# Cable-operated throttle body, 2.4-litre petrol engine

## Who needs it and why
A car maker needs the air throttle for a four-cylinder engine. The pedal works it by cable. The engine computer must read plate angle and manifold pressure, and control idle air and fuel vapour, all on one tested unit.

## Volume and cost
- 100,000 a year, for a mid-priced car. Cost matters, but never ahead of a throttle that shuts.

## What it fits
Positions are from the port's centre, seen from the manifold, right and up positive.
- Manifold: 62 mm port, straight for 25 mm. M8 threads at (±32.5, 32.5), (−32.5, −32.5) and (40.5, −32.5) mm.
- Idle-air slot 40 to 50 mm left, from 5 mm below to 20 mm above. Pressure tapping at (40, 18).
- The manifold ends 46 mm below centre. Below that, moving parts may reach 20 mm ahead of the joint.
- 67 mm duct hose; two 7 mm coolant hoses, 2 bar; 6 mm vapour hose.
- 1.5 mm cable with a 6 mm barrel end. Its bracket needs one M5 thread and a stop against turning.

## Targets
- Full power: 125 l/s of air, at most 2.5 kPa lost.
- Cable stroke 30 to 40 mm, pull 10 to 40 N; survives 125 N.
- Released from any position, it returns to its stop without jamming, even after one failure in whatever closes it.
- Idle air 3 g/s warm, 6 g/s cold. Shut leakage at most 2.5 g/s.
- Angle signal 0.5 V shut, 4.5 V open, within 0.1 V, on a 5 V supply. Actuators run on 12 V.
- −40 to 120 °C, engine vibration, no icing.
- At most 1.2 kg, and 205 mm wide, 160 mm high and 100 mm deep through the full travel.

---

**How much hole, and what to make it in**

I start with full power. The shaft and its screws block about 530 mm² of a 60 mm bore, which leaves 2,300 mm². At 125 l/s the air runs at 54 m/s, and losing one whole velocity head costs 0.5 × 1.2 × 54² = 1.8 kPa. A 55 mm bore with the same shaft leaves about 1,900 mm² and loses 2.6 kPa, over the limit. I take 60 mm, with a 62 mm mouth to meet the manifold port. The shaft sits 22 mm behind the joint, so the open plate reaches 8 mm into the port, which is straight there.

The plate must nearly close this bore from −40 to 120 °C. I cut it to 59.93 mm, only 0.07 mm under the bore. A moulded plastic body tempts me, but glass-filled plastic expands differently along and across its fibres. A difference of 20 × 10⁻⁶ over 60 mm and 100 K is 0.12 mm, more than the whole clearance. Zinc die casts well but creeps at 120 °C and is over twice as heavy. So the body is A380 aluminium, pressure die cast at this volume, then machined where it seals or locates. The plate is 1.9 mm brass, which expands almost as aluminium does. A steel plate would lose about 0.035 mm of clearance at −40 °C, half of what there is.

**A plate that always comes back**

A plate closed square into its bore wedges. I stop it at 5 degrees, on an M4 screw 25 mm from the axis, and cut its edge at 2.5 degrees. Its corner would touch the bore at 1.5 degrees, so 3.5 degrees remain for overshoot. From 5 degrees to full flow is 85 degrees of travel.

That travel sets the cable drum. A 30 to 40 mm stroke over 1.48 rad allows a radius of 20 to 27 mm; I choose 23 mm, which gives 34 mm.

One strong spring would close the plate until it broke. I use two, nested, each able to do the job. In 301 stainless wire, 1.4 and 1.5 mm thick, wound 230 degrees at the stop, they give 0.21 and 0.23 Nm. Against them stands friction. Full vacuum puts 0.08 × 2,827 = 226 N on the plate, and with the seal I allow 0.13 Nm. Either spring beats that. Together they pull 0.44 / 0.023 = 19 N on the cable when shut and 26 N when open. Nylon guides keep the coils off the body and off each other, with play left because the coils tighten as the throttle opens.

A free snap from full throttle releases 0.52 Nm × 1.48 rad = 0.77 J into the stop. I estimate 1.6 kN on the post. A square root would concentrate that, so the post sweeps into the flange on an 11 mm radius. I expect about 125 MPa there, against a yield of 160. The same post stops the other end of the travel: a tab on the lever reaches over the lock nut and meets its back face.

The lever is 2.28 mm S355 sheet in the cold-forming grade, because its 2 mm bends are tighter than its thickness. A loose D-hole would rattle and let the plate's angle drift, so the lever is broached and pressed 0.04 mm tight on two flats. The flats are unequal, so it fits one way. The drum is two 1.21 mm pressings, spot welded to the lever. In the lever alone the joint would bear an estimated 25 Nm, 11 on the flats and 14 by the friction of the press fit and the nut, and a free snap asks up to 23. So the flats run on through the drum, which is cold-rolled HC340LA, and one broach cuts the hole through all three sheets after welding. At yield the flats bear 340 × (3.9² + 3.6²) / 2 = 4.8 Nm for each millimetre, so 2.2 mm more makes 36 Nm. The flats' own share is 22 Nm, so the hardest snap still leans a little on friction. The shaft must match that 340: annealed 303 yields at about 240, which leaves the joint 29 Nm, too thin a margin over 23. So the shaft must be cold-drawn bar, which the model doesn't specify yet. An M6 nut and washer clamp the stack.

**Keeping the plate centred and the air out**

Two plain bushes would need some end float, and the plate has only 0.035 mm beside the shaft. So a sealed 688 ball bearing above locates the shaft both ways, and a PTFE-lined bush below only guides it. The bearing's outer ring is pressed in and staked. On each side of the bore a 10.2 mm land surrounds the 9.97 mm shaft, and a lip seal closes the lower end.

The shaft is 303 stainless, turned, slit for the plate and slimmed on one side to free some area.

**Idle air beside a plate that leaks**

Shut, the gap runs from 0.035 mm near the shaft to 0.08 mm at the far edges, about 10 mm² in all. At sonic flow, 0.24 g/s per mm² and a coefficient of 0.65, that is 1.6 g/s. The lands and the idle valve add some tenths. The rest of the idle air must be metered.

A poppet would have to move against the vacuum, about 3 N on 40 mm². A rotary shutter takes that load on its bearings, so a small self-centring 12 V coil can turn it. The shutter runs in a 15 mm bore with 0.03 mm a side and turns 60 degrees. The narrowest way past its hub is 2.25 × 18 = 40 mm², or 6.3 g/s by the same sum.

The valve has its own die-cast housing on the left face. Its pockets open towards the body, which closes them. One pocket carries coolant, so the joint also warms the body. A moulded rubber gasket, squeezed 0.4 mm of 1.9, parts coolant from air.

**Reading and metering**

Shaft angle is read by a wiper on a printed carbon arc. The arc runs one eighth of the travel past each end, which gives 0.5 and 4.5 V. The housing turns 5 degrees each way on its screws to set the closed reading. I buy the manifold pressure sensor and the 12 V purge solenoid; each plugs into an 8 mm seat on the right face. A groove in the manifold face leads the vapour to the bore.

**Order of assembly**

Bush first, then the shaft with its bearing and clip from above, staked. The lip seal goes in from below over a sleeve. Stop screw, springs and guides follow. The welded lever and drum take both spring hooks, are wound 230 degrees and pressed on, with the shaft's top end on an anvil so that the bearing carries nothing. The plate slides in with the throttle open, is centred shut and screwed. I snap the throttle a few times before setting the stop, because the first free snaps bed it in by an estimated 0.2 mm. Then come the angle sensor, idle valve, pressure sensor and solenoid, and the tests.

**Check against the brief**

- Air flow: 1.8 kPa by calculation; to be tested.
- Stroke: met, 34 mm.
- Pull: met by calculation, 19 to 26 N, at most 32 N with friction, where 10 to 40 is allowed; cold friction to be tested.
- 125 N on the cable: 2.9 Nm at the open stop, an estimated 225 MPa in the lever's tab against 355; to be tested.
- Return with one spring: 0.21 against 0.13 Nm, and overshoot estimated under 2 degrees of the 3.5, or of 3.3 in the tightest fit; the lever's joint bears an estimated 36 Nm against 23 if the shaft is cold-drawn; to be tested.
- Leakage: about 1.9 g/s at nominal sizes. The loosest plate and bore would miss at 5 degrees, at an estimated 2.6 g/s, so I set every unit's stop by flow, as far back as 4 degrees, which gives an estimated 2.3. That is too near 2.5 to count as shown: to be tested, and if it fails, plates must be matched to bores. So loose a plate touches its bore only at 0.6 degrees, which leaves 3.4 for overshoot.
- Idle air: 6.3 g/s through the valve plus the leakage; to be tested.
- Signal: 0.5 and 4.5 V by geometry; a stop set back one degree adds 0.05 V at the open end. That leaves 0.05 V, about 0.4 mm at the open stop, for the cast post, the bent tab and the printed track's linearity: to be tested.
- Temperature, vibration, icing, coolant at 2 bar: to be tested.
- Mass: met, 0.99 kg of 1.2.
- Size: met, 184 × 144 mm of 205 × 160, and 87 mm deep of 100 through the swing, with the lever 14 mm ahead of the joint of 20 allowed.
- Manifold, hoses, cable, bracket: met, with 9.5 mm holes at the four M8 places, a pocket over the whole idle slot, a port at the tapping, 67, 7 and 6 mm hose ends, a 6.3 mm barrel hole, and an M5 thread beside a shoulder.
- Cost: not costed; to be worked out at 100,000 a year before release.

One spot must be proved before release, by repeated free snaps: the lever's joint, through which both springs close the plate. With a cold-drawn shaft it bears an estimated 36 Nm, 14 of them by friction, and a free snap asks up to 23; if it yields, the plate can run past its stop and wedge.

Weak spots I accept: the cable bracket has one screw and a shoulder. Shutter and magnet have no keys and rely on a jig for their timing. The two idle ports share one gasket loop, parted only by a 2.5 mm milled land, so a little air can cross there. That last one stays open: if the leakage test fails on it, the land must widen and carry a gasket rib.

design.py (build123d, millimetres) builds the pieces and their assembly, and ends with product, the parts list, where each made piece names the folder of its shop programs. Its other words: bodies: what moves as one, the first standing still; joins: how the copies of a body hold; joints: a tree, each at 0 in the pose drawn; stops: copies that meet at the end of a range; springs: their two ends; order: each copy with the way it comes from, and how far; show: about six seconds of the product at work; stands: false if it is held, hung or bolted down; mounted: what a wall, door or bench holds; part_of: the larger machine; in_place: wound, tied or threaded where it sits; yearly: how many are made in a year; spec: the ratings, loads, sizes and flows of such a product; tolerances: datums, sizes and fits that matter, by piece. Part 1 of 2:

FILE: design.py
from functools import cache
from math import acos, asin, atan2, cos, degrees, hypot, radians, sin, tan

from build123d import *


X, Y, Z = Vector(1, 0, 0), Vector(0, 1, 0), Vector(0, 0, 1)
PITCH = {3: 0.5, 4: 0.7, 5: 0.8, 6: 1}
STOCK, DRAFT, CORE_DRAFT, LEAD_IN = 0.5, 1, 2, 0.4

# Body. Origin: the bore's centre on the manifold face. Outlines are (x, z) or (x, z, corner radius).
BORE, BORE_DEPTH, MOUTH, MOUTH_DEPTH = 60, 36, 62, 11
SHAFT_Y = 22  # the shaft's plane, where the die parts
LENGTH, SPIGOT, SPIGOT_ROOT, HOSE_LAND = 70, 67, 70.2, (54, 66)  # for a 67 mm duct hose
LEFT, RIGHT, TOP, BOTTOM = -59, 53.5, 52, -64  # the faces for idle valve, solenoid and position sensor, and the boss's end
FLANGE = [(-60, 36, 1), (-41.5, 36, 2), (-38.5, 41.5, 6), (-32, 43, 1), (-32, 48.5, 1), (41, 48.5, 2), (41, 29.5, 1), (49.5, 29.5, 1),
          (49.5, -46, 1), (40, -46, 1), (40, -42, 1), (34, -42, 10), (0, -46.5, 100), (-34, -42, 10), (-49.5, -42, 1.5), (-49.5, -25, 4),
          (-56.5, -17.5, 3), (-60, -17, 1)]
BOLTS = [(-32.5, 32.5), (32.5, 32.5), (-32.5, -32.5), (40.5, -32.5)]  # M8, into the manifold
BOLT_HOLE, BOLT_BOSS, BOLT_SEAT = 9.5, 15.5, 30
POCKET = [(-51.5, 22, 3), (-42.5, 22, 3), (-35, 17.5, 2.5), (-38.3, 6, 30), (-38.5, -6, 1.5), (-44, -6.5, 3), (-46, -12, 2.5), (-51.5, -12, 2.5)]
POCKET_DEPTH, PANEL, PANEL_DEPTH = 20, ((-47, -41.5), (-35, -26.5)), 0.6
PORT_X, VACUUM_Z, PURGE_Z, VACUUM_PORT, PURGE_PORT = 40, 18, -2.5, 5.4, 6.6
DIMPLES, DIMPLE, DIMPLE_DEPTH = [(-41, -11.5), (PORT_X, 5)], 6, 3
GROOVE_R, GROOVE_W, GROOVE_DEPTH = 36.2, 4.4, 2
SHAFT_BOSS, SHAFT_HOLE, RELIEF_HOLE, LAND_Z = 19, 10.2, 13, 33  # a close land, bored with its seat, seals each side of the bore
BUSH_SEAT, BUSH_W, BUSH_MOUTH, BUSH_LEAD, SEAL_SEAT, SEAL_W = 12, 12, -46, 12.6, 14, 3  # for a bush ISO 3547
BEARING_SEAT, BEARING_Z, BEARING_W = 15.985, 34, 5  # N7, for bearings 688 and 625
RECESS, RECESS_Z, BEARING_BOSS, STAKES = 20, 39.8, 23, 4
POST_FRONT, POST_BACK, STOP_AT, PIN_AT, PIN = 20, 29, (-25, -57), (-48.5, SHAFT_Y, 47), 3.6
LUGS = [  # x, z, and depth before and behind the parting
    ((-32, -21), (-60.8, -38), SHAFT_Y - POST_FRONT, POST_BACK - SHAFT_Y),  # stop post
    ((40.5, 48.5), (-62, -43), 10, 2),  # post for the cable bracket
    ((-60, -54.5), (-8.5, 26.5), 0, 33),  # idle pad
    ((-60, -51), (-15, -1), 0, 42),  # its screw rib
    ((-57, -27), (-2.5, 19.5), 0, 12)]  # idle duct
POST_ROOT = [(4, -41.5), (POST_FRONT, -46, 11), (POST_FRONT, STOP_AT[1]), (SHAFT_Y, -41.5)]  # (y, z); braces the stop post against a snap shut
POST_POCKET, POST_POCKET_DEPTH = ((-28.5, -24.5), (-46, -40)), 10  # cores that root from behind
GUSSET = [(29.5, -40.5, 1), (43, -40.5, 1), (43, -54, 1)]
HARNESS_LUG = [(-45.5, 34, 1), (-45.5, 49, 2), (-30, 52, 1), (-30, 34, 1)]
SENSOR_PAD = [(-29, 0), (-28.5, -18, 6.5), (9, -18, 16.5), (29, 0), (28.5, 16.5, 6.5), (-8, 16.5, 16.5)]  # (x, y) from the shaft
FLOOR = 6.5  # the flange is cored from behind within this outline
CORED = [(-51, 32.5), BOLTS[0], (-28.5, 44.5), (-13.5, 44.5), (-11.8, 38), (-11.8, 10), (11.8, 10), (11.8, 38), (13.5, 44.5), (37.5, 44.5),
         (34.5, 32.5), (36, 14), (46, 14), (46, 4.5), (30, 4.5), (30, -9.5), (41, -9.5), (41, -20), (46, -20), (46, -28), BOLTS[3],
         (32, -38.5), (9.8, -41.5), (9.8, -10), (-9.8, -10), (-9.8, -41.5), (-20.5, -40.5), (-20.5, -37), BOLTS[2], (-41, -38.5),
         (-46, -38.5), (-46, -23.5), (-53.5, -15.5), (-43.5, -15.5), (-42, -9.5), (-25, -3), (-25, 19.8), (-33, 19.8), (-41, 25), (-54, 25)]
PRESSURE_AT, PRESSURE_SCREW, PRESSURE_BOSS, PRESSURE_EAR = (13, 21), (17, 39), 15.5, 9.5  # places are (y, z)
PURGE_AT, PURGE_SCREW, PURGE_BOSS, SOLENOID_X = (SHAFT_Y, PURGE_Z), (7.5, -16), 13.5, 12
SCREW_BOSS, PORT_SEAT, PORT_RING_X = 10, 8, -3.5
BRACKET_AT, BRACKET_STEP = (48, 18, -55), -45.5  # the cable bracket's pad, and the shoulder that keeps it from turning

# Throttle. Origin: the shaft's axis, level with the bore's.
SHUT, TRAVEL = 5, 85
SHAFT, SHAFT_END, END_FLAT, SHAFT_TOP, SHAFT_TIP, THREAD, RELIEF = 9.97, 8, 3, 55, -79, 6, (4.6, 1.5)
LEVER_FLATS, LEVER_FIT = (-3.1, 3.4), 0.04  # the lever is pressed on two flats, which are unequal so that it fits one way
BEARING_JOURNAL, SENSOR_END, SENSOR_FLAT_Z, SHAFT_LEAD = 8.005, 7.96, 45.5, (0.25, 0.7)
CLIP_Z, CLIP_GROOVE = BEARING_Z + BEARING_W - 0.1, (7.6, 0.9)  # for a circlip DIN 471
SLIT, SAW, SAW_OFFSET, SLIT_HALF = 2, 32, 9, 17
FLAT, FLAT_HALF, RUN_OUT, HEAD_SEAT, HEAD_ROOM, SCREW_Z = 3, 18.5, 15.875, 2.2, 6.5, (-14, 14)
PLATE, PLATE_T, PLATE_HOLE, PLATE_TILT = 59.93, 1.9, 3.6, 2.5  # the stop holds it 3.5 degrees off the bore, more than a snap shut overshoots
LEVER_T, BEND_R, WING_R, LEVER_TOP, FRONT_Y, WING_X, WALL_TOP = 2.28, 2, 6, -65.7, -22, 21, -52
LEVER_BOTTOM, LEVER_MIDDLE, WALL_FOOT = LEVER_TOP - LEVER_T, LEVER_TOP - LEVER_T / 2, LEVER_TOP + BEND_R
WINDOW_LEFT, WINDOW_RIGHT, WINDOW_TOP, WINDOW_BACK = -6.7, 2.8, -59.2, -16.5
SIDE_X, SIDE_Y, STOP_Y, HEEL_TOP = -24.5, (-15.5, 6), -4.5, -62.6  # the side wall's edge meets the stop screw; its heel runs 1.8 under the post
STOP_LENGTH = 16  # the stop screw stands out behind the post, for its lock nut
TAB_Y, TAB_FLARE, TAB_LENGTH = -17.5, 60, 5.5
REAR_Y, REAR_W, NOSE, NOSE_Z = 24.5, 12, 7, (-51.4, -48)  # at full throttle this tab's nose reaches over the lock nut to the stop post
REAR_X = (POST_BACK - SHAFT_Y - (REAR_Y - LEVER_T / 2) * cos(radians(TRAVEL))) / sin(radians(TRAVEL))
REAR_LEFT, REAR_RIGHT = REAR_X + NOSE, REAR_X + NOSE + REAR_W
BASE_PATH = [(FRONT_Y, WALL_FOOT + 0.5), (FRONT_Y, LEVER_MIDDLE), (REAR_Y, LEVER_MIDDLE), (REAR_Y, WALL_FOOT + 0.5)]
SIDE_PATH = [(SIDE_X, WALL_TOP), (SIDE_X, LEVER_MIDDLE), (-SHAFT_END, LEVER_MIDDLE)]
WING_PATH = [(-22.5, FRONT_Y), (WING_X, FRONT_Y), (WING_X, -10)]
TAB_WAY = -Y.rotate(Axis.Z, -TAB_FLARE)
TAB_PATH = [(SIDE_X, SIDE_Y[0] + 1), (SIDE_X, TAB_Y), Vector(SIDE_X, TAB_Y) + TAB_WAY * TAB_LENGTH]
LEVER_BASE = [(13, -26), (13, -2, 5), (REAR_RIGHT, 14, 5), (REAR_RIGHT, 26), (REAR_LEFT, 26), (REAR_LEFT, 18, 3), (-19.5, 12), (-19.5, -26)]
REAR_TAB = [(REAR_RIGHT, -60, 3), (REAR_LEFT + 4, NOSE_Z[1], 3), (REAR_X, NOSE_Z[1], 1.2), (REAR_X, NOSE_Z[0], 1.2), (REAR_LEFT, NOSE_Z[0], 1.2)]  # (x, z)
SIDE_WALL = [(STOP_Y, WALL_TOP, 1), (STOP_Y, HEEL_TOP, 2.5), (SIDE_Y[1], HEEL_TOP, 1)]  # (y, z)
TAB = [(2, WALL_FOOT), (TAB_LENGTH, -59, 3), (TAB_LENGTH, WALL_TOP, 2)]  # (along it, z)
LEFT_WING = [(WING_PATH[0][0], WALL_FOOT), (WING_PATH[0][0], WALL_TOP), (-18, WALL_TOP, 1), (-4.2, -57, 0.8), (-4.2, WINDOW_TOP, 0.8), (WINDOW_LEFT, WINDOW_TOP, 1)]
RIGHT_WING = [(WINDOW_RIGHT, WINDOW_TOP, 1), (-0.2, WINDOW_TOP, 0.8), (-0.2, -57.3, 0.8), (13, -48.5, 2), (24, -48.5), (24, WALL_FOOT)]
DRUM, DRUM_HUB, DRUM_RISE, DRUM_ROOT, DRUM_T, DRUM_BEND = 56, 15.3, 1.9, 21.5, 1.21, 2.5
BARREL, CABLE_R, BARREL_TURN, CABLE_SLOT = 6.3, 23, 25, 2.2  # a 6 mm barrel lies on the line of its 1.5 mm cable
DRUM_Z, THREAD_Z = LEVER_BOTTOM - DRUM_T - DRUM_RISE, LEVER_BOTTOM - 2 * DRUM_T + 0.2  # the shaft's flats run on through the drum
OUTER_SPRING = dict(wire=1.5, radius=18.5, pitch=2.1, turns=7, hook_z=-61.7)
INNER_SPRING = dict(wire=1.4, radius=13.5, pitch=2.03, turns=8, hook_z=-63.75)
PRELOAD, CLAW, CLAW_TIP, HOOK, HOOK_Y = 230, 3, 2, 4, FRONT_Y - 0.8
GUIDE_FLOOR = 1.2
INNER_GUIDE = [(5.2, 0), (17, 0), (17, GUIDE_FLOOR), (11.8, GUIDE_FLOOR, 0.5), (11.5, 19), (10.2, 19), (9.9, GUIDE_FLOOR, 0.3), (5.2, GUIDE_FLOOR)]  # (r, z)
OUTER_GUIDE = [(15.6, 0), (16.9, 0), (16.7, 17), (15.8, 17)]

SENSOR_TURN, CUP_R, EAR_R, EAR_X, EAR_WALL = 25, 16.5, 7.5, 23.5, 1.4
SENSOR_SCREWS, SLEEVE, ADJUST = (-24, 23), (4.4, 6.2), 1.9  # unequal, so that it fits one way; the slots let it turn 5 degrees each way
SENSOR_FOOT, SENSOR_FLOOR, SENSOR_FLANGE, SENSOR_TOP, SENSOR_RING, RING_GROOVE = -6, 3, 6, 11.5, 21, (2.1, 1.15)
ROTOR_HUB, ROTOR_R, ROTOR_TOP, ROTOR_PLAY, ROTOR_POST, ROTOR_TURN = 12, 10.2, 5, 0.25, 2.6, SHUT - SENSOR_TURN
PEGS, PEG, PEG_HEAD = [(-3, 7.7), (2.5, 7.7)], 1.4, (2.2, 0.5)
WELL_R, WELL_Z, LUG_R, LUG_ARC, LUG_H, OVERTRAVEL, BACKLASH = 8.2, -4.5, 9.6, 20, 1, 10, 2
ROTOR_WIRE, ROTOR_COIL, ROTOR_PITCH, ROTOR_COILS, ROTOR_BEND, ROTOR_TANG, ROTOR_PRELOAD = 0.6, 7.2, 1, 4.75, 1.2, 2, 100  # its spring
BOARD_R, BOARD_T, BOARD_Z, BOARD_HOLE, LEDGE_R, LID_T, TROUGH = 14.3, 0.8, 8.3, 3.6, 13.3, 1.2, (15.4, 10)
TERMINAL_T, TERMINAL_R, TERMINAL_X, TAIL_Y, TAIL_HOLE = 0.61, 0.6, (-3.5, 0, 3.5), 11.8, 1.4
TERMINAL_PATH = [(TAIL_Y, 9.9), (TAIL_Y, SENSOR_FLANGE), (26, SENSOR_FLANGE)]  # (y, z)
TERMINAL_PLAN = [(-0.5, 11), (0.5, 11), (0.5, 14), (0.75, 14), (0.75, 26, 0.5), (-0.75, 26, 0.5), (-0.75, 14), (-0.5, 14)]  # 1.5 mm blade
PLUG, PLUG_END, PLUG_WALL, SOCKET_DEPTH = (18, 10.6), 36, 1.6, 20
TRACK_R, TRACK_W, INK, PAD = (7.4, 4.3), 2.6, 0.05, 1.2  # resistor and collector
WIPER_T, WIPER_R, WIPER_BACK, FINGER, FINGER_PITCH, FINGER_ROOT = 0.1, 0.6, 9.5, 0.4, 0.7, 5.9
WIPER_PATH = [(WIPER_BACK, ROTOR_TOP + WIPER_T / 2), (5.6, ROTOR_TOP + WIPER_T / 2), (0, BOARD_Z), (-1.2, BOARD_Z - 0.7)]
FINGER_EDGES = [-r + n * FINGER_PITCH + side * FINGER / 2 for r in TRACK_R for n in (-1, 0, 1) for side in (-1, 1)]
WIPER_PLAN = [*((x, y) for left, right in zip(FINGER_EDGES[::2], FINGER_EDGES[1::2]) for x, y in ((left, FINGER_ROOT), (left, -2), (right, -2), (right, FINGER_ROOT))),
              (4.3, FINGER_ROOT, 1), (4.3, WIPER_BACK, 1), (-4.5, WIPER_BACK, 1)]

# Idle valve. Origin: the shutter's axis, level with the bore's. Places are (y, z)
IDLE_AT, IDLE_PARTING, IDLE_FOOT, IDLE_TRAVEL = (-71, 27), 7, -16, 60
IDLE_FACE = LEFT - IDLE_AT[0]
IDLE_FLANGE = [(-21.5, -8.5, 2), (25.5, -8.5, 1), (25.5, -14.5, 5), (36.5, -14.5, 5), (36.5, -3.5, 5), (27, -3.5, 1), (27, 26, 4),
               (-10.5, 26, 2), (-10.5, 36.5, 5), (-21.5, 36.5, 5)]
IDLE_SCREWS, IDLE_EAR, IDLE_BOSS = [(-16, 31), (31, -9)], 11.5, 10.8
COIL_SCREWS, COIL_EAR = [(2.5, -16), (2.5, 16)], 14  # (x, y)
IDLE_LOBES = [  # y, z, depth from the parting, edge radius
    ((-18.5, 24.5), (-5.5, 24), -14, 2.5),  # chambers
    ((-11.5, 11.5), (-10, 24.5), -18, 10.5),  # barrel
    ((-9, 9), (20, 29.5), -15.5, 8), ((-9, 9), (20, 29.5), 2, 1),  # its cap
    ((-12.5, 12.5), (-18, -7.5), -19, 11), ((-22.5, 22.5), (-18, -4), 3.5, 2),  # foot
    *[((y - 6.5, y + 6.5), (-18, -4), -11, 4) for _, y in COIL_SCREWS]]
CHAMBERS = {"outlet": ((-15, -5.5), (-2, 19.5), -4), "inlet": ((-3, 3), (1, 16), 3), "coolant": ((11, 21), (-2, 19.5), -4)}  # y, z, floor
GASKET_Y, GASKET_Z, GASKET, GASKET_GROOVE = (-18, 7, 24), (-5, 22.5), (1.5, 1.9), (2.6, 1.5)  # sections are (width, height)
FOOT_BEARING_Z, TOP_BEARING_Z = -5, 20
IDLE_BORES = [(BEARING_SEAT, FOOT_BEARING_Z), (15, TOP_BEARING_Z), (10.99, TOP_BEARING_Z + BEARING_W)]  # for bearings 625 and 685
NIPPLE, NIPPLE_SEAT, NIPPLE_FIT, NIPPLE_BORE, NIPPLE_LENGTH, NIPPLE_IN, NIPPLE_BOSS = 7, 6, 0.02, 4.2, 24, 7, 12.5  # for a 7 mm hose
NIPPLES = [((-11, 16, 14.5), X), ((1.5, 29, 4), -Y)]  # mouth and way in
JOURNAL, COLLAR, MAGNET_SEAT, MAGNET_Z, IDLE_TIP, IDLE_TANG, IDLE_FIT = 5, 7, 4, -20, -34.5, 3.5, 0.01
SHUTTER, SHUTTER_HUB, SHUTTER_BORE, SHUTTER_ARC, SHUTTER_Z = 14.94, 10.5, 6, 64, (-0.5, 17.5)

LIFT = -SHAFT_TIP
PARTING = Plane.XZ.offset(-SHAFT_Y)
AXLE, IDLE = Pos(0, SHAFT_Y), Pos(*IDLE_AT)
SENSOR = AXLE * Pos(Z=TOP) * Rot(Z=SENSOR_TURN)
PLUG_FACE = Plane((0, PLUG_END, SENSOR_FLANGE), X, -Y)

# Drilled and tapped holes: mouth, way in, size, depth
SENSOR_HOLES = [((SENSOR * Pos(x, 0)).position, -Z, 4, 9) for x in SENSOR_SCREWS]
IDLE_HOLES = [((LEFT, IDLE_AT[1] + y, z), X, 5, 10) for y, z in IDLE_SCREWS]
SIDE_HOLES = [((RIGHT, *PRESSURE_SCREW), -X, 4, 8), ((RIGHT, *PURGE_SCREW), -X, 5, 9), (BRACKET_AT, -X, 5, 11)]
STOP_HOLE = ((STOP_AT[0], POST_BACK, STOP_AT[1]), -Y, 4, 11)
PORT_SEATS = [((RIGHT, *at), -X, PORT_SEAT, 13) for at in (PRESSURE_AT, PURGE_AT)]
COIL_HOLES = [((*at, IDLE_FOOT), Z, 4, 7.5) for at in COIL_SCREWS]


# Sketches and features that the pieces share
def upright(sketch):
    return sketch.face() if sketch.face().normal_at().Z > 0 else -sketch.face()


def outline(corners):
    with BuildSketch() as sketch:
        with BuildLine():
            FilletPolyline([c[:2] for c in corners], radius=[sum(c[2:]) for c in corners], close=True)
        make_face()
    return upright(sketch)


def oblong(us, vs, radius=0):
    return outline([(us[0], vs[0], radius), (us[1], vs[0], radius), (us[1], vs[1], radius), (us[0], vs[1], radius)])


def around(middle, width):
    return middle - width / 2, middle + width / 2


def sector(radius, start, angle):
    with BuildSketch() as sketch:
        with BuildLine():
            arc = CenterArc((0, 0), radius, start, angle)
            Polyline(arc @ 1, (0, 0), arc @ 0)
        make_face()
    return upright(sketch)


def strip(path, thickness, radii):
    """The section of a sheet whose middle runs along the path, with inside bend radii."""
    with BuildSketch() as sketch:
        with BuildLine():
            FilletPolyline(path, radius=[r + thickness / 2 for r in radii])
        trace(line_width=thickness)
    return upright(sketch)


def d_hole():
    """Fits the throttle shaft's upper flat, for the sensor."""
    with BuildSketch() as sketch:
        Circle(SHAFT_END / 2 + 0.05)
        split(bisect_by=Plane.XZ.offset(END_FLAT + 0.05), keep=Keep.BOTTOM)
    return upright(sketch)


def lever_hole(stock=0):
    """Grips the throttle shaft and its two lower flats."""
    inset = LEVER_FIT / 2 + stock
    with BuildSketch() as sketch:
        Circle(SHAFT / 2 - inset)
        trim(oblong(around(0, SHAFT), (LEVER_FLATS[0] + inset, LEVER_FLATS[1] - inset)))
    return upright(sketch).rotate(Axis.Z, SHUT)


def prism(plane, face, *depths, taper=0, nose=0):
    """A face extruded from a plane by each depth, with draft and a rounded far edge."""
    with BuildPart() as part:
        for depth in filter(None, depths):
            solid, along = Solid.extrude(face, depth * Z), Axis((0, 0, 0), depth * Z)
            if taper:
                solid = solid.draft(solid.faces().sort_by(along)[1:-1], Plane(along.position, z_dir=along.direction), taper)
            if nose:
                solid = solid.fillet(nose, solid.faces().sort_by(along)[-1].edges())
            add(plane.location * solid)
    return part.part


def turned(*profile):
    """A profile of (r, z), revolved about Z."""
    with BuildPart() as part:
        with BuildSketch(Plane.XZ):
            add(outline(profile))
        revolve()
    return part.part


def toward(at, way):
    return Plane(at, z_dir=way).location


def rod(at, way, d, length, taper=0):
    return toward(at, way) * turned((0, 0), (d / 2, 0), (d / 2 - length * tan(radians(taper)), length), (0, length))


def ring(bore, outside, width):
    return turned((bore / 2, 0), (outside / 2, 0), (outside / 2, width), (bore / 2, width))


def drilled(at, way, d, depth):
    return toward(at, way) * turned((0, -1), (d / 2, -1), (d / 2, depth), (0, depth + 0.3 * d))


def tapped(at, way, m, depth):
    return drilled(at, way, m - PITCH[m], depth + 2 * PITCH[m]).fuse(rod(at, way, m, depth))


def lead_in(at, way, d):
    return rod(at, way, d + 2 * LEAD_IN, 2 * LEAD_IN, 45)


def cut(*shapes):
    add(shapes, mode=Mode.SUBTRACT)


def trim(shape):
    add(shape, mode=Mode.INTERSECT)


# Return springs
def spring_sizes(wire, radius, pitch, turns, hook_z):
    """The bend radius, the angles at which the claw and the leg leave the coil, the coil's angle, the leg's length, and the claw's foot."""
    bend = 2 * wire
    start = 180 + degrees(atan2(bend, radius) - asin((wire / 2 + 0.05) / hypot(bend, radius)))  # the claw bears on the flange's back edge
    leave = 360 - degrees(acos((WINDOW_LEFT + wire / 2 - bend) / (radius + bend)))
    coiled, leg = 360 * turns + leave - start, (radius + bend) * sin(radians(leave)) - HOOK_Y
    return bend, start, leave, coiled, leg, Vector(radius, -bend, hook_z + pitch * coiled / 360 + bend).rotate(Axis.Z, start)


def spring_tips(spring):
    """The tips of the claw, which hooks over the flange's lower wall, and of the hook on the lever."""
    bend, start, *_, foot = spring_sizes(**spring)
    return (foot + Z * (CLAW + bend) + Y.rotate(Axis.Z, start) * (bend + CLAW_TIP),
            Vector(WINDOW_LEFT + spring["wire"] / 2 - bend - HOOK, HOOK_Y - bend, spring["hook_z"]))

def make_return_spring(wire, radius, pitch, turns, hook_z):
    bend, start, leave, coiled, leg, foot = spring_sizes(wire, radius, pitch, turns, hook_z)
    with BuildPart() as spring:
        with BuildLine() as path:
            coil = Helix(pitch, pitch * coiled / 360, radius, lefthand=True, mode=Mode.PRIVATE).moved(Pos(Z=hook_z) * Rot(Z=leave))
            add(coil)
            rise = TangentArc(coil @ 1, foot, tangent=coil % 1)
            back = Line(rise @ 1, rise @ 1 + (rise % 1) * CLAW)
            claw = TangentArc(back @ 1, back @ 1 + (Z + Y.rotate(Axis.Z, start)) * bend, tangent=rise % 1)
            tip = Line(claw @ 1, claw @ 1 + (claw % 1) * CLAW_TIP)
            out = TangentArc(coil @ 0, (WINDOW_LEFT + wire / 2, HOOK_Y + leg, hook_z), tangent=-(coil % 0))
            straight = Line(out @ 1, out @ 1 + (out % 1) * leg)
            hook = TangentArc(straight @ 1, straight @ 1 - (X + Y) * bend, tangent=out % 1)
            Line(hook @ 1, hook @ 1 + (hook % 1) * HOOK)
        with BuildSketch(Plane(tip @ 1, z_dir=tip % 1)):
            Circle(wire / 2)
        sweep(path=path.wire())
    return spring.part


def make_inner_guide():
    return turned(*INNER_GUIDE)


def make_outer_guide():
    return turned(*OUTER_GUIDE)

# Body
def air_cores():
    """The bore as cast, and the idle air's pocket."""
    mouth, r, step = MOUTH / 2 - STOCK, BORE / 2 - STOCK, MOUTH_DEPTH - STOCK
    bore = turned((0, -STOCK), (mouth + 0.2, -STOCK), (mouth, step), (r + 0.2, step), (r, SHAFT_Y), (r + 0.2, BORE_DEPTH - 3),
                  (r + 1.1, BORE_DEPTH + 1), (r + 1.7, LENGTH), (0, LENGTH))
    return toward((0, 0, 0), Y) * bore, prism(Plane.XZ.offset(STOCK), outline(POCKET), -POCKET_DEPTH - STOCK, taper=1.5, nose=0.8)


def side_cores():
    """Idle ports, shaft bores, seats and lightening pockets as cast, by the way that they open."""
    pad, seat, recess = Plane.YZ.offset(IDLE_FACE - 1), BEARING_SEAT / 2, RECESS / 2
    return {
        "-X": [*(IDLE * prism(pad, oblong(*CHAMBERS[port][:2], 2), reach, taper=CORE_DRAFT) for port, reach in (("outlet", 11), ("inlet", 39))),
               *(rod(Vector(at) - X, way, m - 1.2, 7, CORE_DRAFT) for at, way, m, _ in IDLE_HOLES)],
        "+X": [rod(at, way, d - 1.2, min(depth, 10), CORE_DRAFT) for at, way, d, depth in PORT_SEATS + SIDE_HOLES[:2]],
        "+Z": [AXLE * turned((0, BEARING_Z + STOCK), (seat - 0.7, BEARING_Z + STOCK), (seat - 0.4, RECESS_Z + STOCK), (recess - 0.8, RECESS_Z + STOCK),
                             (recess - 0.2, TOP + STOCK), (0, TOP + STOCK)),
               prism(Plane.XY.offset(TOP + STOCK), oblong((-7.5, 6), (5.4, 9.2), 1.5), -18, taper=1.5, nose=0.8)],
        "-Z": [rod((0, SHAFT_Y, BOTTOM - STOCK), Z, RELIEF_HOLE - STOCK, -LAND_Z - 1 - BOTTOM, CORE_DRAFT),
               prism(Plane.XY.offset(-47), oblong((-7, 7), (4, 9.5), 1.5), 12, taper=CORE_DRAFT, nose=0.8)]}


def rear_pockets():
    with BuildSketch() as sketch:
        Polygon(*CORED, align=None)
        Circle(SPIGOT_ROOT / 2 + 0.2, mode=Mode.SUBTRACT)
        with Locations(BOLTS):
            Circle(BOLT_BOSS / 2 + 0.2, mode=Mode.SUBTRACT)
        fillet(sketch.vertices(), 1.2)
    return [prism(PARTING, face, SHAFT_Y - FLOOR, taper=CORE_DRAFT, nose=0.6) for face in sketch.faces()]


def purge_groove():
    """Leads fuel vapour from its port round to the foot of the bore."""
    (inner, outer), (left, right) = around(GROOVE_R, GROOVE_W), around(0.5, GROOVE_W)
    a, b = inner * X.rotate(Axis.Z, -16), outer * X.rotate(Axis.Z, -18)
    with BuildSketch() as sketch:
        with BuildLine():
            Polyline(a, (PORT_X - 2, PURGE_Z + 0.5), (PORT_X + 1.5, PURGE_Z - 1.5), b)
            RadiusArc(b, (left, -outer), outer)
            Polyline((left, -outer), (left, 2 - BORE / 2), (right, 2 - BORE / 2), (right, -inner))
            RadiusArc((right, -inner), a, -inner)
        make_face()
        fillet(sketch.vertices(), 1)
    return upright(sketch)


@cache
def body_casting():
    face = Plane.XZ.offset(STOCK)
    with BuildPart() as body:
        # flange, spigot and bolt bosses
        add(prism(PARTING, outline(FLANGE), SHAFT_Y + STOCK, taper=DRAFT))
        cut(*rear_pockets())
        add(rod(AXLE.position, Y, SPIGOT_ROOT, LENGTH - SHAFT_Y, DRAFT))
        add([rod((x, SHAFT_Y, z), Y, BOLT_BOSS, BOLT_SEAT - SHAFT_Y, DRAFT) for x, z in BOLTS])
        # posts, lugs and the idle pad
        for xs, zs, before, behind in LUGS:
            add(prism(PARTING, oblong(xs, zs, 1), before, -behind, taper=DRAFT))
        with BuildPart():  # the stop post sweeps forward into the flange
            add(prism(PARTING, oblong(*LUGS[0][:2], 1), SHAFT_Y, taper=DRAFT))
            trim(prism(Plane.YZ, outline(POST_ROOT), LEFT))
        cut(prism(Plane.XZ.offset(-POST_BACK), oblong(*POST_POCKET, 1.5), POST_POCKET_DEPTH, taper=CORE_DRAFT, nose=0.8))
        add(prism(PARTING, outline(GUSSET), 7, taper=DRAFT))
        add(prism(PARTING, outline(HARNESS_LUG), 2, -3, taper=DRAFT))
        add(rod(PIN_AT, -Z, PIN, 13))
        # shaft bosses, and the pad of the position sensor
        add(AXLE * turned((0, BOTTOM - STOCK), (SHAFT_BOSS / 2, BOTTOM - STOCK), (SHAFT_BOSS / 2, 0), (BEARING_BOSS / 2, 0),
                          (BEARING_BOSS / 2, RECESS_Z - 2), (RECESS / 2 + 3.2, TOP - 6), (0, TOP - 6)))
        with BuildPart():
            add(prism(PARTING, oblong((-31, 31), (TOP - 7, TOP + STOCK)), 19, -19, taper=DRAFT))
            trim(AXLE * prism(Plane.XY, outline(SENSOR_PAD), TOP + 1))
        # bosses of the pressure sensor and the solenoid
        add(prism(Plane.YZ.offset(38), oblong(*(around(v, SCREW_BOSS) for v in PRESSURE_SCREW), 1.5), RIGHT - 38, taper=DRAFT))
        for root, at, d, taper in (45, PRESSURE_AT, PRESSURE_BOSS, CORE_DRAFT), (45, PURGE_SCREW, SCREW_BOSS, CORE_DRAFT), (31, PURGE_AT, PURGE_BOSS, DRAFT):
            add(rod((root, *at), X, d, RIGHT - root, taper))
        # passages and pockets
        cut(*air_cores())
        for x, z in BOLTS:
            cut(rod((x, -STOCK, z), Y, BOLT_HOLE - 0.4, SHAFT_Y + STOCK, 1.5), rod((x, BOLT_SEAT, z), -Y, BOLT_HOLE - 1, BOLT_SEAT - SHAFT_Y, CORE_DRAFT))
        cut(prism(face, purge_groove(), -GROOVE_DEPTH - STOCK, taper=5, nose=0.6))
        cut(prism(face, oblong(*PANEL, 0.8), -PANEL_DEPTH - STOCK, taper=10))
        cut(rod((PORT_X, -STOCK, VACUUM_Z), Y, VACUUM_PORT, PRESSURE_AT[0] + 6, CORE_DRAFT))
        cut(*(rod((PORT_X, -STOCK, PURGE_Z), Y, d, depth, CORE_DRAFT) for d, depth in ((PURGE_PORT, GROOVE_DEPTH + 1), (PURGE_PORT - 0.8, PURGE_AT[0] + 2))))
        for cores in side_cores().values():
            cut(*cores)
    return body.part


def make_body(staked=True):
    top, bottom = (0, SHAFT_Y, TOP), (0, SHAFT_Y, BOTTOM)
    with BuildPart() as body:
        add(body_casting())
        for plane in Plane.XZ, Plane((LEFT, 0, 0), z_dir=-X), Plane(top), Plane(bottom, z_dir=-Z):
            split(bisect_by=plane, keep=Keep.BOTTOM)
        cut(rod((0, 0, 0), Y, MOUTH, MOUTH_DEPTH), rod((0, 0, 0), Y, BORE, BORE_DEPTH))
        cut(toward((0, HOSE_LAND[0], 0), Y) * ring(SPIGOT, SPIGOT_ROOT + 2, HOSE_LAND[1] - HOSE_LAND[0]))
        # seats of the bearing, the bush, the seal and the position sensor
        cut(rod(top, -Z, SHAFT_HOLE, TOP - BOTTOM), rod(top, -Z, RELIEF_HOLE, TOP - LAND_Z), rod(top, -Z, BEARING_SEAT, TOP - BEARING_Z))
        cut(rod(top, -Z, RECESS, TOP - RECESS_Z), lead_in((0, SHAFT_Y, RECESS_Z), -Z, BEARING_SEAT))
        cut(rod(bottom, Z, BUSH_SEAT, -LAND_Z - BOTTOM), rod(bottom, Z, RELIEF_HOLE, BUSH_MOUTH - BOTTOM), rod((0, SHAFT_Y, BUSH_MOUTH), Z, BUSH_LEAD, 1, 30))
        cut(rod(bottom, Z, SEAL_SEAT, SEAL_W), lead_in(bottom, Z, SEAL_SEAT), *(lead_in(*seat[:3]) for seat in PORT_SEATS))
        cut(prism(Plane.YZ.offset(BRACKET_AT[0]), oblong((-1, LENGTH), (BOTTOM, BRACKET_STEP)), 5))
        cut(*(drilled((x, 0, z), Y, BOLT_HOLE, BOLT_SEAT + 1) for x, z in BOLTS))
        cut(*(drilled((x, 0, z), Y, DIMPLE, DIMPLE_DEPTH) for x, z in DIMPLES))
        cut(*(drilled(*hole) for hole in PORT_SEATS))
        cut(*(tapped(*hole) for hole in (*SENSOR_HOLES, *IDLE_HOLES, *SIDE_HOLES, STOP_HOLE)))
        if staked:  # lugs over the bearing's outer ring
            with Locations((0, SHAFT_Y, BEARING_Z + BEARING_W)):
                with PolarLocations(BEARING_SEAT / 2, STAKES):
                    Box(0.8, 2, 0.5, align=(Align.CENTER, Align.CENTER, Align.MIN))
                    with Locations((0.6, 0, 1)):
                        Box(1, 2, 1, mode=Mode.SUBTRACT)
    return body.part


# Throttle
def make_throttle_shaft():
    r, thread, relief, journal, top = (d / 2 for d in (SHAFT, THREAD, RELIEF[0], BEARING_JOURNAL, SENSOR_END))
    with BuildPart() as shaft:
        add(turned((0, SHAFT_TIP), (relief, SHAFT_TIP), (thread, SHAFT_TIP + 0.7), (thread, THREAD_Z - RELIEF[1]), (relief, THREAD_Z - RELIEF[1]),
                   (relief, THREAD_Z), (r - SHAFT_LEAD[0], THREAD_Z), (r, THREAD_Z + SHAFT_LEAD[1]),
                   (r, BEARING_Z), (journal, BEARING_Z), (journal, CLIP_Z), (top, CLIP_Z), (top, SHAFT_TOP - 0.5), (top - 0.5, SHAFT_TOP), (0, SHAFT_TOP)))
        cut(Pos(Z=CLIP_Z) * ring(CLIP_GROOVE[0], SHAFT, CLIP_GROOVE[1]))
        for y in LEVER_FLATS:
            cut(prism(Plane.XZ.offset(-y), oblong(around(0, SHAFT), (THREAD_Z, LEVER_TOP)), -y))
        cut(prism(Plane.XZ.offset(END_FLAT), oblong(around(0, SHAFT), (SENSOR_FLAT_Z, SHAFT_TOP)), r))  # flat for the sensor
        with BuildSketch(Plane.YZ):  # slimmed in the bore
            with Locations((-FLAT - RUN_OUT / 2, 0)):
                SlotCenterToCenter(2 * FLAT_HALF, RUN_OUT, rotation=90)
        extrude(amount=SHAFT, both=True, mode=Mode.SUBTRACT)
        with BuildSketch(Plane.XZ):  # slit for the plate
            with Locations((-SAW_OFFSET, 0), (SAW_OFFSET, 0)):
                SlotCenterToCenter(2 * SLIT_HALF, SAW, rotation=90)
        extrude(amount=SLIT / 2, both=True, mode=Mode.SUBTRACT)
        for z in SCREW_Z:
            cut(rod((0, -HEAD_SEAT, z), -Y, HEAD_ROOM, r), rod((0, 0, z), -Y, PLATE_HOLE, r), rod((0, 0, z), Y, 3, SHAFT))
    return shaft.part


def make_throttle_plate():
    with BuildPart() as plate:
        Cylinder(PLATE / 2, 20, rotation=(0, -PLATE_TILT, 0))  # the edge lies nearly along the bore
        Box(BORE + 5, BORE + 5, PLATE_T, mode=Mode.INTERSECT)
        with Locations([(0, z) for z in SCREW_Z]):
            Hole(PLATE_HOLE / 2)
    return plate.part


def make_stop_lever():
    front, back = SIDE_Y
    with BuildPart() as lever:
        add(prism(Plane.YZ, strip(BASE_PATH, LEVER_T, [BEND_R] * 2), DRUM / 2, -DRUM / 2))
        trim(prism(Plane.XY, outline(LEVER_BASE), SHAFT_TIP))
        add(prism(Plane.XZ.offset(LEVER_T / 2 - REAR_Y), outline([(REAR_RIGHT, WALL_FOOT), *REAR_TAB, (REAR_LEFT, WALL_FOOT)]), -LEVER_T))
        cut(prism(Plane.XY, oblong((WINDOW_LEFT, WINDOW_RIGHT), (-DRUM / 2, WINDOW_BACK), 1), SHAFT_TIP))
        with BuildPart():  # the side wall takes the idle stop edgewise
            add(prism(Plane.XZ, strip(SIDE_PATH, LEVER_T, [BEND_R]), DRUM / 2, -DRUM / 2))
            trim(prism(Plane.YZ, outline([(front, SHAFT_TIP), (front, WALL_TOP), *SIDE_WALL, (back, SHAFT_TIP)]), -DRUM / 2))
        with BuildPart():  # its flared tab
            add(prism(Plane.XY, strip(TAB_PATH, LEVER_T, [BEND_R]), SHAFT_TIP))
            trim(prism(Plane(TAB_PATH[1], TAB_WAY, TAB_WAY.cross(Z)), outline([(-5, WALL_FOOT), *TAB, (-5, WALL_TOP)]), 5, -5))
        for wing in [*LEFT_WING, (WINDOW_LEFT, WALL_FOOT)], [(WINDOW_RIGHT, WALL_FOOT), *RIGHT_WING]:  # their lips keep the springs' hooks in
            with BuildPart():
                add(prism(Plane.XY, strip(WING_PATH, LEVER_T, [WING_R]), SHAFT_TIP))
                trim(prism(Plane.XZ, outline(wing), DRUM / 2))
        cut(prism(Plane.XY, lever_hole(), SHAFT_TIP))
    return lever.part


def drum_section(side):
    """The upper (1) or lower (-1) half: hubs that nest against the lever, the groove's root, and a cheek that stands off the cable."""
    z, hub = side * DRUM_T / 2, DRUM_HUB + side * 0.25
    path = [(0, z + DRUM_RISE), (hub, z + DRUM_RISE), (hub + 3.3, z), (DRUM_ROOT, z), (DRUM_ROOT + 1.8, z + side * 1.05), (DRUM / 2 + 4, z + side * 2.4)]
    return strip(path, DRUM_T, [DRUM_BEND] * 4)


def make_drum_half(side):
    with BuildPart() as drum:
        with BuildSketch(Plane.XZ):
            add(drum_section(side))
        revolve()
        Cylinder(DRUM / 2, 20, mode=Mode.INTERSECT)
        with BuildSketch():
            add(lever_hole().rotate(Axis.Z, -BARREL_TURN))
            with Locations((0, CABLE_R)):
                Circle(BARREL / 2)
            if side < 0:  # the cable goes in by this slot and swings round between the cheeks
                add(oblong(around(0, CABLE_SLOT), (CABLE_R, DRUM)))
        extrude(amount=10, both=True, mode=Mode.SUBTRACT)
    return drum.part


# Position sensor
def diamond(inset=0):
    """The corners of the sensor's flange."""
    slope, r = (CUP_R - EAR_R) / EAR_X, CUP_R - inset
    tip, side = r / slope, r / (1 - slope**2) ** 0.5
    return [(tip, 0, EAR_R - inset), (0, side, r), (-tip, 0, EAR_R - inset), (0, -side, r)]


def slot(x, width):
    """Round one of the sensor's screws."""
    with BuildSketch() as sketch:
        with Locations((x, 0)):
            SlotCenterToCenter(2 * ADJUST, width, rotation=90)
    return upright(sketch)


def make_sensor_sleeve():
    with BuildPart() as sleeve:
        with BuildSketch():
            add(slot(0, SLEEVE[1]))
            cut(slot(0, SLEEVE[0]))
        extrude(amount=SENSOR_FLOOR)
    return sleeve.part

def plug_socket():
    width, height = (size - 2 * PLUG_WALL for size in PLUG)
    with BuildPart() as socket:
        add(prism(PLUG_FACE, oblong(around(0, width), around(0, height), 3), SOCKET_DEPTH, taper=DRAFT, nose=0.5))
        cut(prism(PLUG_FACE.offset(SOCKET_DEPTH), oblong((1, 2.8), (2, height)), -SOCKET_DEPTH, taper=DRAFT))  # a rib keys the plug
    return socket.part


def make_terminal():
    with BuildPart() as terminal:
        add(prism(Plane.YZ, strip(TERMINAL_PATH, TERMINAL_T, [TERMINAL_R]), 1, -1))
        trim(prism(Plane.XY, outline(TERMINAL_PLAN), SENSOR_TOP))
    return terminal.part


def rotor_tangs():
    """The tips of the rotor spring's tangs, in the housing and in the rotor."""
    return (Vector(ROTOR_COIL, -ROTOR_BEND, WELL_Z - ROTOR_TANG),
            Vector(ROTOR_COIL, ROTOR_BEND, WELL_Z + ROTOR_PITCH * ROTOR_COILS + 2 * ROTOR_BEND + ROTOR_TANG).rotate(Axis.Z, 360 * ROTOR_COILS))

def make_rotor_spring():
    """Takes up the backlash on the shaft's flat, and parks a loose sensor's rotor on its stop."""
    with BuildPart() as spring:
        with BuildLine() as path:
            coil = Helix(ROTOR_PITCH, ROTOR_PITCH * ROTOR_COILS, ROTOR_COIL, center=(0, 0, WELL_Z + ROTOR_BEND))
            for end, (tip, way) in enumerate(zip(rotor_tangs(), (-1, 1))):
                bend = TangentArc(coil @ end, tip - Z * way * ROTOR_TANG, tangent=(coil % end) * way)
                tang = Line(bend @ 1, bend @ 1 + (bend % 1) * ROTOR_TANG)
        with BuildSketch(Plane(tang @ 1, z_dir=tang % 1)):
            Circle(ROTOR_WIRE / 2)
        sweep(path=path.wire())
    return spring.part


def make_sensor_housing():
    waist, floor, hub, (trough_r, trough_z) = Plane.XY.offset(SENSOR_FLANGE), Plane.XY.offset(SENSOR_FLOOR), ROTOR_HUB / 2 + ROTOR_PLAY, TROUGH
    with BuildPart() as housing:
        add(prism(waist, outline(diamond()), -SENSOR_FLANGE, taper=DRAFT))
        add(rod(waist.origin, Z, 2 * CUP_R, SENSOR_TOP - SENSOR_FLANGE, DRAFT))
        add(rod((0, 0, 0), -Z, RECESS - 0.2, -SENSOR_FOOT, DRAFT))  # spigot
        add(prism(PLUG_FACE, oblong(*(around(0, size) for size in PLUG), 4.5), SOCKET_DEPTH + 4))
        catch = [(PLUG_END - 10, SENSOR_TOP - 0.5), (PLUG_END - 10, SENSOR_TOP + 1.3), (PLUG_END - 8.5, SENSOR_TOP + 1.3), (PLUG_END - 5, SENSOR_TOP - 0.5)]
        add(prism(Plane.YZ, outline(catch), 1.5, -1.5))  # a ramp and a square face for the plug's latch
        cut(plug_socket())
        cut(turned((0, SENSOR_FOOT), (hub + 0.03, SENSOR_FOOT), (hub, WELL_Z), (WELL_R, WELL_Z, 0.3), (WELL_R + 0.1, SENSOR_FLOOR), (LEDGE_R - 0.1, SENSOR_FLOOR, 0.8),
                   (LEDGE_R, BOARD_Z), (BOARD_R + 0.15, BOARD_Z), (BOARD_R + 0.18, trough_z), (trough_r, trough_z), (trough_r, SENSOR_TOP), (0, SENSOR_TOP)))
        cut(prism(floor, sector(LUG_R + 0.4, ROTOR_TURN - OVERTRAVEL - LUG_ARC / 2, TRAVEL + 2 * OVERTRAVEL + LUG_ARC), -LUG_H - 0.2))  # the rotor's stops
        cut(prism(Plane.XY.offset(WELL_Z), oblong((0, WELL_R - 0.4), around(-ROTOR_BEND - 0.2, ROTOR_WIRE + 0.4)), SENSOR_FOOT))  # for the spring's tang
        add(prism(floor, oblong(around(0, 11), (TAIL_Y - 1.2, BOARD_R - 0.3), 0.5), BOARD_Z - SENSOR_FLOOR, taper=DRAFT))
        cut(ring(SENSOR_RING - 0.1, SENSOR_RING - 0.1 + 2 * RING_GROOVE[0], RING_GROOVE[1]))
        tip = diamond(EAR_WALL)[0]
        half = (tip[0] - CUP_R - 0.5) * tan(asin((CUP_R - EAR_R) / EAR_X))
        well = outline([(CUP_R + 0.5, -half, 1), tip, (CUP_R + 0.5, half, 1)])
        for side, x in zip((Rot(Z=180), Rot()), SENSOR_SCREWS):  # the screws' heads lie sunk in the ears
            cut(side * prism(waist, well, SENSOR_FLOOR - SENSOR_FLANGE, taper=DRAFT), prism(Plane.XY, slot(x, SLEEVE[1]), SENSOR_FLOOR))
        cut(*(Pos(x, 0) * make_terminal() for x in TERMINAL_X))
    return housing.part


def make_sensor_lid():
    """Its rim holds the board down, and is potted in the housing's trough."""
    under = SENSOR_TOP - LID_T
    return turned((0, under), (LEDGE_R - 0.1, under, 0.4), (LEDGE_R, BOARD_Z + BOARD_T), (BOARD_R, BOARD_Z + BOARD_T), (BOARD_R + 0.05, SENSOR_TOP), (0, SENSOR_TOP))


def make_potting():
    return Pos(Z=TROUGH[1]) * ring(2 * BOARD_R + 0.1, 2 * TROUGH[0], SENSOR_TOP - TROUGH[1])


def make_sensor_rotor(staked=True):
    (head, height), roof, tang = PEG_HEAD, Plane.XY.offset(SHAFT_TOP - TOP + 0.4), rotor_tangs()[1].rotate(Axis.Z, 1.5 - ROTOR_TURN)
    with BuildPart() as rotor:
        add(rod((0, 0, ROTOR_TOP), -Z, 2 * ROTOR_R, ROTOR_TOP - SENSOR_FLOOR, DRAFT))  # runs on the housing's floor
        add(prism(Plane.XY.offset(SENSOR_FLOOR), sector(LUG_R, -LUG_ARC / 2, LUG_ARC), -LUG_H))  # stop lug
        cut(rod((0, 0, SENSOR_FLOOR), -Z, 2 * WELL_R, LUG_H))
        add(rod((0, 0, SENSOR_FLOOR), -Z, ROTOR_HUB, SENSOR_FLOOR - SENSOR_FOOT, 0.5))
        add(rod((0, 0, ROTOR_TOP), Z, ROTOR_POST, SENSOR_TOP - LID_T - 0.3 - ROTOR_TOP, 2))  # passes the board; the lid keeps it down
        cut(prism(roof, d_hole(), SENSOR_FOOT - roof.origin.Z, taper=-0.5))  # slides on to the shaft
        cut(prism(Plane.XY.offset(SENSOR_FOOT + 1.2), d_hole(), -1.2, taper=-35))  # lead-in
        cut(rod((tang.X, tang.Y, ROTOR_TOP), -Z, ROTOR_WIRE + 0.4, ROTOR_TOP - SENSOR_FLOOR))
        for x, y in PEGS:
            add(rod((x, y, ROTOR_TOP), Z, PEG, WIPER_T if staked else WIPER_T + height * (head / PEG) ** 2))
            if staked:
                add(rod((x, y, ROTOR_TOP + WIPER_T), Z, head, height))
    return rotor.part


def make_wiper():
    with BuildPart() as wiper:
        add(prism(Plane.YZ, strip(WIPER_PATH, WIPER_T, [WIPER_R] * 2), ROTOR_R, -ROTOR_R))
        trim(prism(Plane.XY, outline(WIPER_PLAN), SENSOR_TOP))
        with Locations(PEGS):
            Hole(PEG / 2 + 0.05)
    return wiper.part


def track_ends(r, beyond):
    """The angles that lie so many mm beyond the resistor's working arc, which gives 0.5 V shut and 4.5 V open."""
    shut, more = 180 + ROTOR_TURN - BACKLASH, degrees(beyond / r)
    return shut - TRAVEL / 8 - more, shut + TRAVEL * 9 / 8 + more


def make_carbon_track(r):
    """Printed on the board, over bare copper: the resistor over a pad at each end, the collector all along. Drawn thicker than ink"""
    start, end = track_ends(r, PAD)
    with BuildPart() as track:
        with BuildSketch():
            add(sector(r + TRACK_W / 2, start, end - start))
            Circle(r - TRACK_W / 2, mode=Mode.SUBTRACT)
        extrude(amount=-INK)
    return track.part


def make_track_board():
    with BuildPart() as board:
        with BuildSketch():
            Circle(BOARD_R)
            Circle(BOARD_HOLE / 2, mode=Mode.SUBTRACT)
            with Locations([(x, TAIL_Y) for x in TERMINAL_X]):
                Circle(TAIL_HOLE / 2, mode=Mode.SUBTRACT)
        extrude(amount=BOARD_T)
    return board.part


# Idle valve
def gasket_loops(x, width, height, taper=0):
    """Two loops, round the air ports and round the coolant, from x into the housing."""
    out, into, (low, high) = width / 2, width / 2 - height * tan(radians(taper)), GASKET_Z
    with BuildPart() as loops:
        add(prism(Plane.YZ.offset(x), oblong((GASKET_Y[0] - out, GASKET_Y[2] + out), (low - out, high + out), 3 + out), -height, taper=taper))
        for front, back in GASKET_Y[:2], GASKET_Y[1:]:
            cut(prism(Plane.YZ.offset(x - height), oblong((front + into, back - into), (low + into, high - into), 3 - into), height, taper=taper))
    return loops.part


def make_idle_gasket():
    return gasket_loops(IDLE_FACE - GASKET_GROOVE[1] + GASKET[1], *GASKET)  # drawn free; the body squeezes it by 0.4


def idle_cores():
    """The valve's stepped bore and the coil's screw holes as cast."""
    (r1, z1), (r2, z2), (r3, z3) = ((d / 2 - STOCK, z - STOCK) for d, z in IDLE_BORES)
    bore = turned((0, IDLE_FOOT - 1), (r1 + 0.3, IDLE_FOOT - 1), (r1, z1), (r2 + 0.3, z1), (r2 - 0.3, z2), (r3 + 0.2, z2), (r3, z3),
                  (r3 - 0.8, z3), (r3 - 1, z3 + 1.5, 0.5), (0, z3 + 1.5))
    return [bore, *(rod((*at, IDLE_FOOT - 1), Z, 3, 10, CORE_DRAFT) for at in COIL_SCREWS)]


@cache
def idle_casting():
    parting, face = Plane.YZ.offset(IDLE_PARTING), IDLE_FACE + STOCK
    (side, _), (rear, _) = NIPPLES
    with BuildPart() as housing:
        add(prism(parting, outline(IDLE_FLANGE), face - IDLE_PARTING, taper=DRAFT))
        for ys, zs, depth, radius in IDLE_LOBES:
            with BuildPart() as lobe:
                add(prism(parting, oblong(ys, zs), depth, taper=2.5))
                fillet(lobe.edges().filter_by(Axis.Z).group_by(Axis.X)[-1 if depth > 0 else 0], radius)
        split(bisect_by=Plane.XY.offset(IDLE_FOOT - STOCK))
        for at in IDLE_SCREWS:
            add(rod((IDLE_PARTING, *at), -X, IDLE_BOSS, IDLE_PARTING + IDLE_EAR - IDLE_FACE, CORE_DRAFT))
            cut(toward((IDLE_PARTING, *at), X) * turned((0, -7), (3.1, -7), (2.75, 0), (3.1, 7), (0, 7)))  # clears M5
        add(rod(Vector(side) + 5 * X, -X, NIPPLE_BOSS, 5, CORE_DRAFT))
        add(prism(parting, oblong((rear[1] - 9, rear[1]), around(rear[2], NIPPLE_BOSS), 2), 2, -11.5, taper=3))
        for ys, zs, floor in CHAMBERS.values():
            cut(prism(Plane.YZ.offset(face), oblong(ys, zs, 2), floor - face, taper=CORE_DRAFT, nose=0.8))
        cut(gasket_loops(face, GASKET_GROOVE[0], GASKET_GROOVE[1] + STOCK, 5), *idle_cores())
    return housing.part


def make_idle_housing():
    foot = (0, 0, IDLE_FOOT)
    with BuildPart() as housing:
        add(idle_casting())
        for plane in Plane.YZ.offset(IDLE_FACE), Plane(foot, z_dir=-Z):
            split(bisect_by=plane, keep=Keep.BOTTOM)
        cut(*(rod(foot, Z, d, z - IDLE_FOOT) for d, z in IDLE_BORES), lead_in(foot, Z, IDLE_BORES[0][0]), lead_in((0, 0, TOP_BEARING_Z), Z, IDLE_BORES[2][0]))
        cut(*(tapped(*hole) for hole in COIL_HOLES), *(drilled(at, way, NIPPLE_SEAT, NIPPLE_IN + 3) for at, way in NIPPLES))
    return housing.part


def nipple_profile(stock=0):
    """A straight shank with a lead-in, a shoulder that stops it on the boss, and a bead for the hose."""
    bore, shank, r = NIPPLE_BORE / 2, (NIPPLE_SEAT + NIPPLE_FIT) / 2 + stock, NIPPLE / 2
    return [(bore, 0), (shank - 0.25, 0), (shank, 1), (shank, NIPPLE_IN), (r, NIPPLE_IN), (r, 18.5), (4.25, 19.5), (4.25, 20.5), (3.6, 23),
            (3.2, NIPPLE_LENGTH), (bore, NIPPLE_LENGTH)]


def make_nipple():
    return turned(*nipple_profile())


def idle_shaft_profile():
    """Shoulders for the magnet, the foot bearing and the shutter. The top journal slides in its bearing."""
    m, j, c, r, slip = (d / 2 for d in (MAGNET_SEAT, JOURNAL, COLLAR, SHUTTER_BORE + IDLE_FIT, JOURNAL - IDLE_FIT))
    neck, top = TOP_BEARING_Z - 0.5, TOP_BEARING_Z + BEARING_W
    return [(0, IDLE_TIP), (m - 0.3, IDLE_TIP), (m, IDLE_TIP + 0.3), (m, MAGNET_Z), (j - 0.1, MAGNET_Z), (j, MAGNET_Z + 0.5), (j, FOOT_BEARING_Z), (c, FOOT_BEARING_Z),
            (c, SHUTTER_Z[0]), (r, SHUTTER_Z[0]), (r, neck - 0.5), (r - 0.15, neck), (slip, neck), (slip, top - 0.5), (slip - 0.3, top), (0, top)]


def make_idle_shaft():
    with BuildPart() as shaft:
        add(turned(*idle_shaft_profile()))
        cut(prism(Plane.XZ, oblong(around(0, SHUTTER_BORE), (IDLE_TIP, IDLE_TIP + IDLE_TANG)), JOURNAL))  # leaves the stop tang
    return shaft.part


def make_shutter(stock=0):
    with BuildPart() as shutter:
        with BuildSketch(Plane.XY.offset(SHUTTER_Z[0])):
            Circle(SHUTTER_HUB / 2)
            add(sector(SHUTTER / 2 + stock, -SHUTTER_ARC / 2, SHUTTER_ARC))
            Circle(SHUTTER_BORE / 2 - stock, mode=Mode.SUBTRACT)
        extrude(amount=SHUTTER_Z[1] - SHUTTER_Z[0])
    return shutter.part


# Bought units, from outside
def socket(plane, size, radius, length, pins):
    """Adds a plug socket with 1.5 mm blades."""
    add(prism(plane, oblong(around(0, size[0]), around(0, size[1]), radius), length))
    cut(prism(plane.offset(length), oblong(around(0, size[0] - 2.6), around(0, size[1] - 2.6), radius - 1.3), -12))
    add([prism(plane.offset(length - 12), oblong(around(u, 1.5), around(0, 0.6)), 8) for u in pins])


def make_idle_coil():
    foot, base = Plane.XY.offset(IDLE_FOOT), -42.5
    with BuildPart() as coil:
        add(prism(foot, oblong((-14, 11.3), (-11.5, 11.5), 3), -COIL_EAR, nose=0.6))  # pole pieces
        add(foot.location * turned((0, 0), (0, -21), (8.75, -21, 0.6), (8.75, 0)))  # cup round the magnet
        for x, y in COIL_SCREWS:
            add(prism(foot, oblong(around(x, 12), around(0.8 * y, 18.5), 5), -COIL_EAR))
            cut(prism(foot, oblong(around(x, 6.2), around(y, 4.5), 2.2), -COIL_EAR))  # slotted, to trim the idle air
        add(prism(Plane.XZ, outline([(-36.5, base), (-11.5, base), (-11.5, -8.5, 12.4), (-36.5, -8.5, 12.4)]), 14, -12, nose=0.6))  # winding
        add(prism(Plane.XY.offset(base), oblong((-20, -7.5), (-13.8, 11.8), 3), 15.5, nose=0.6))  # driver
        add(prism(foot, oblong((-12, -10), (-12.8, -11), 0.4), -12))  # rib
        socket(Plane((-21.5, -4.5, base), X, -Z), (25.5, 15), 6.5, 15, (-4.5, 0, 4.5))
        for x, zs in (-30, (-56.5, -50)), (-16.5, (-52, base)):  # keys for the plug
            add(prism(Plane.XZ.offset(11), oblong(around(x, 1.8), zs), 2, nose=0.4))
        add(foot.location * turned((0, 0), (7.95, 0), (7.95, 1.5), (6.8, 1.5), (6.8, 3.6), (7.95, 3.6), (7.95, 5.8), (0, 5.8)))  # spigot, with the O-ring's groove
        cut(rod((0, 0, IDLE_TIP + IDLE_TANG - 0.5), Z, 11, 25))
        cut(prism(Plane.XY.offset(IDLE_TIP - 0.5), sector(MAGNET_SEAT / 2 + 0.3, 0, 180 + IDLE_TRAVEL), 4))  # stops the tang both ways
    return coil.part


def port_spigot():
    """Goes into a port seat, with the groove for its O-ring."""
    r, (near, far) = PORT_SEAT / 2 - 0.05, around(-PORT_RING_X, 2.1)
    return toward((0, 0, 0), -X) * turned((1, 0), (r, 0), (r, near), (2.8, near), (2.8, far), (r, far), (r - 0.3, 7), (1, 7))
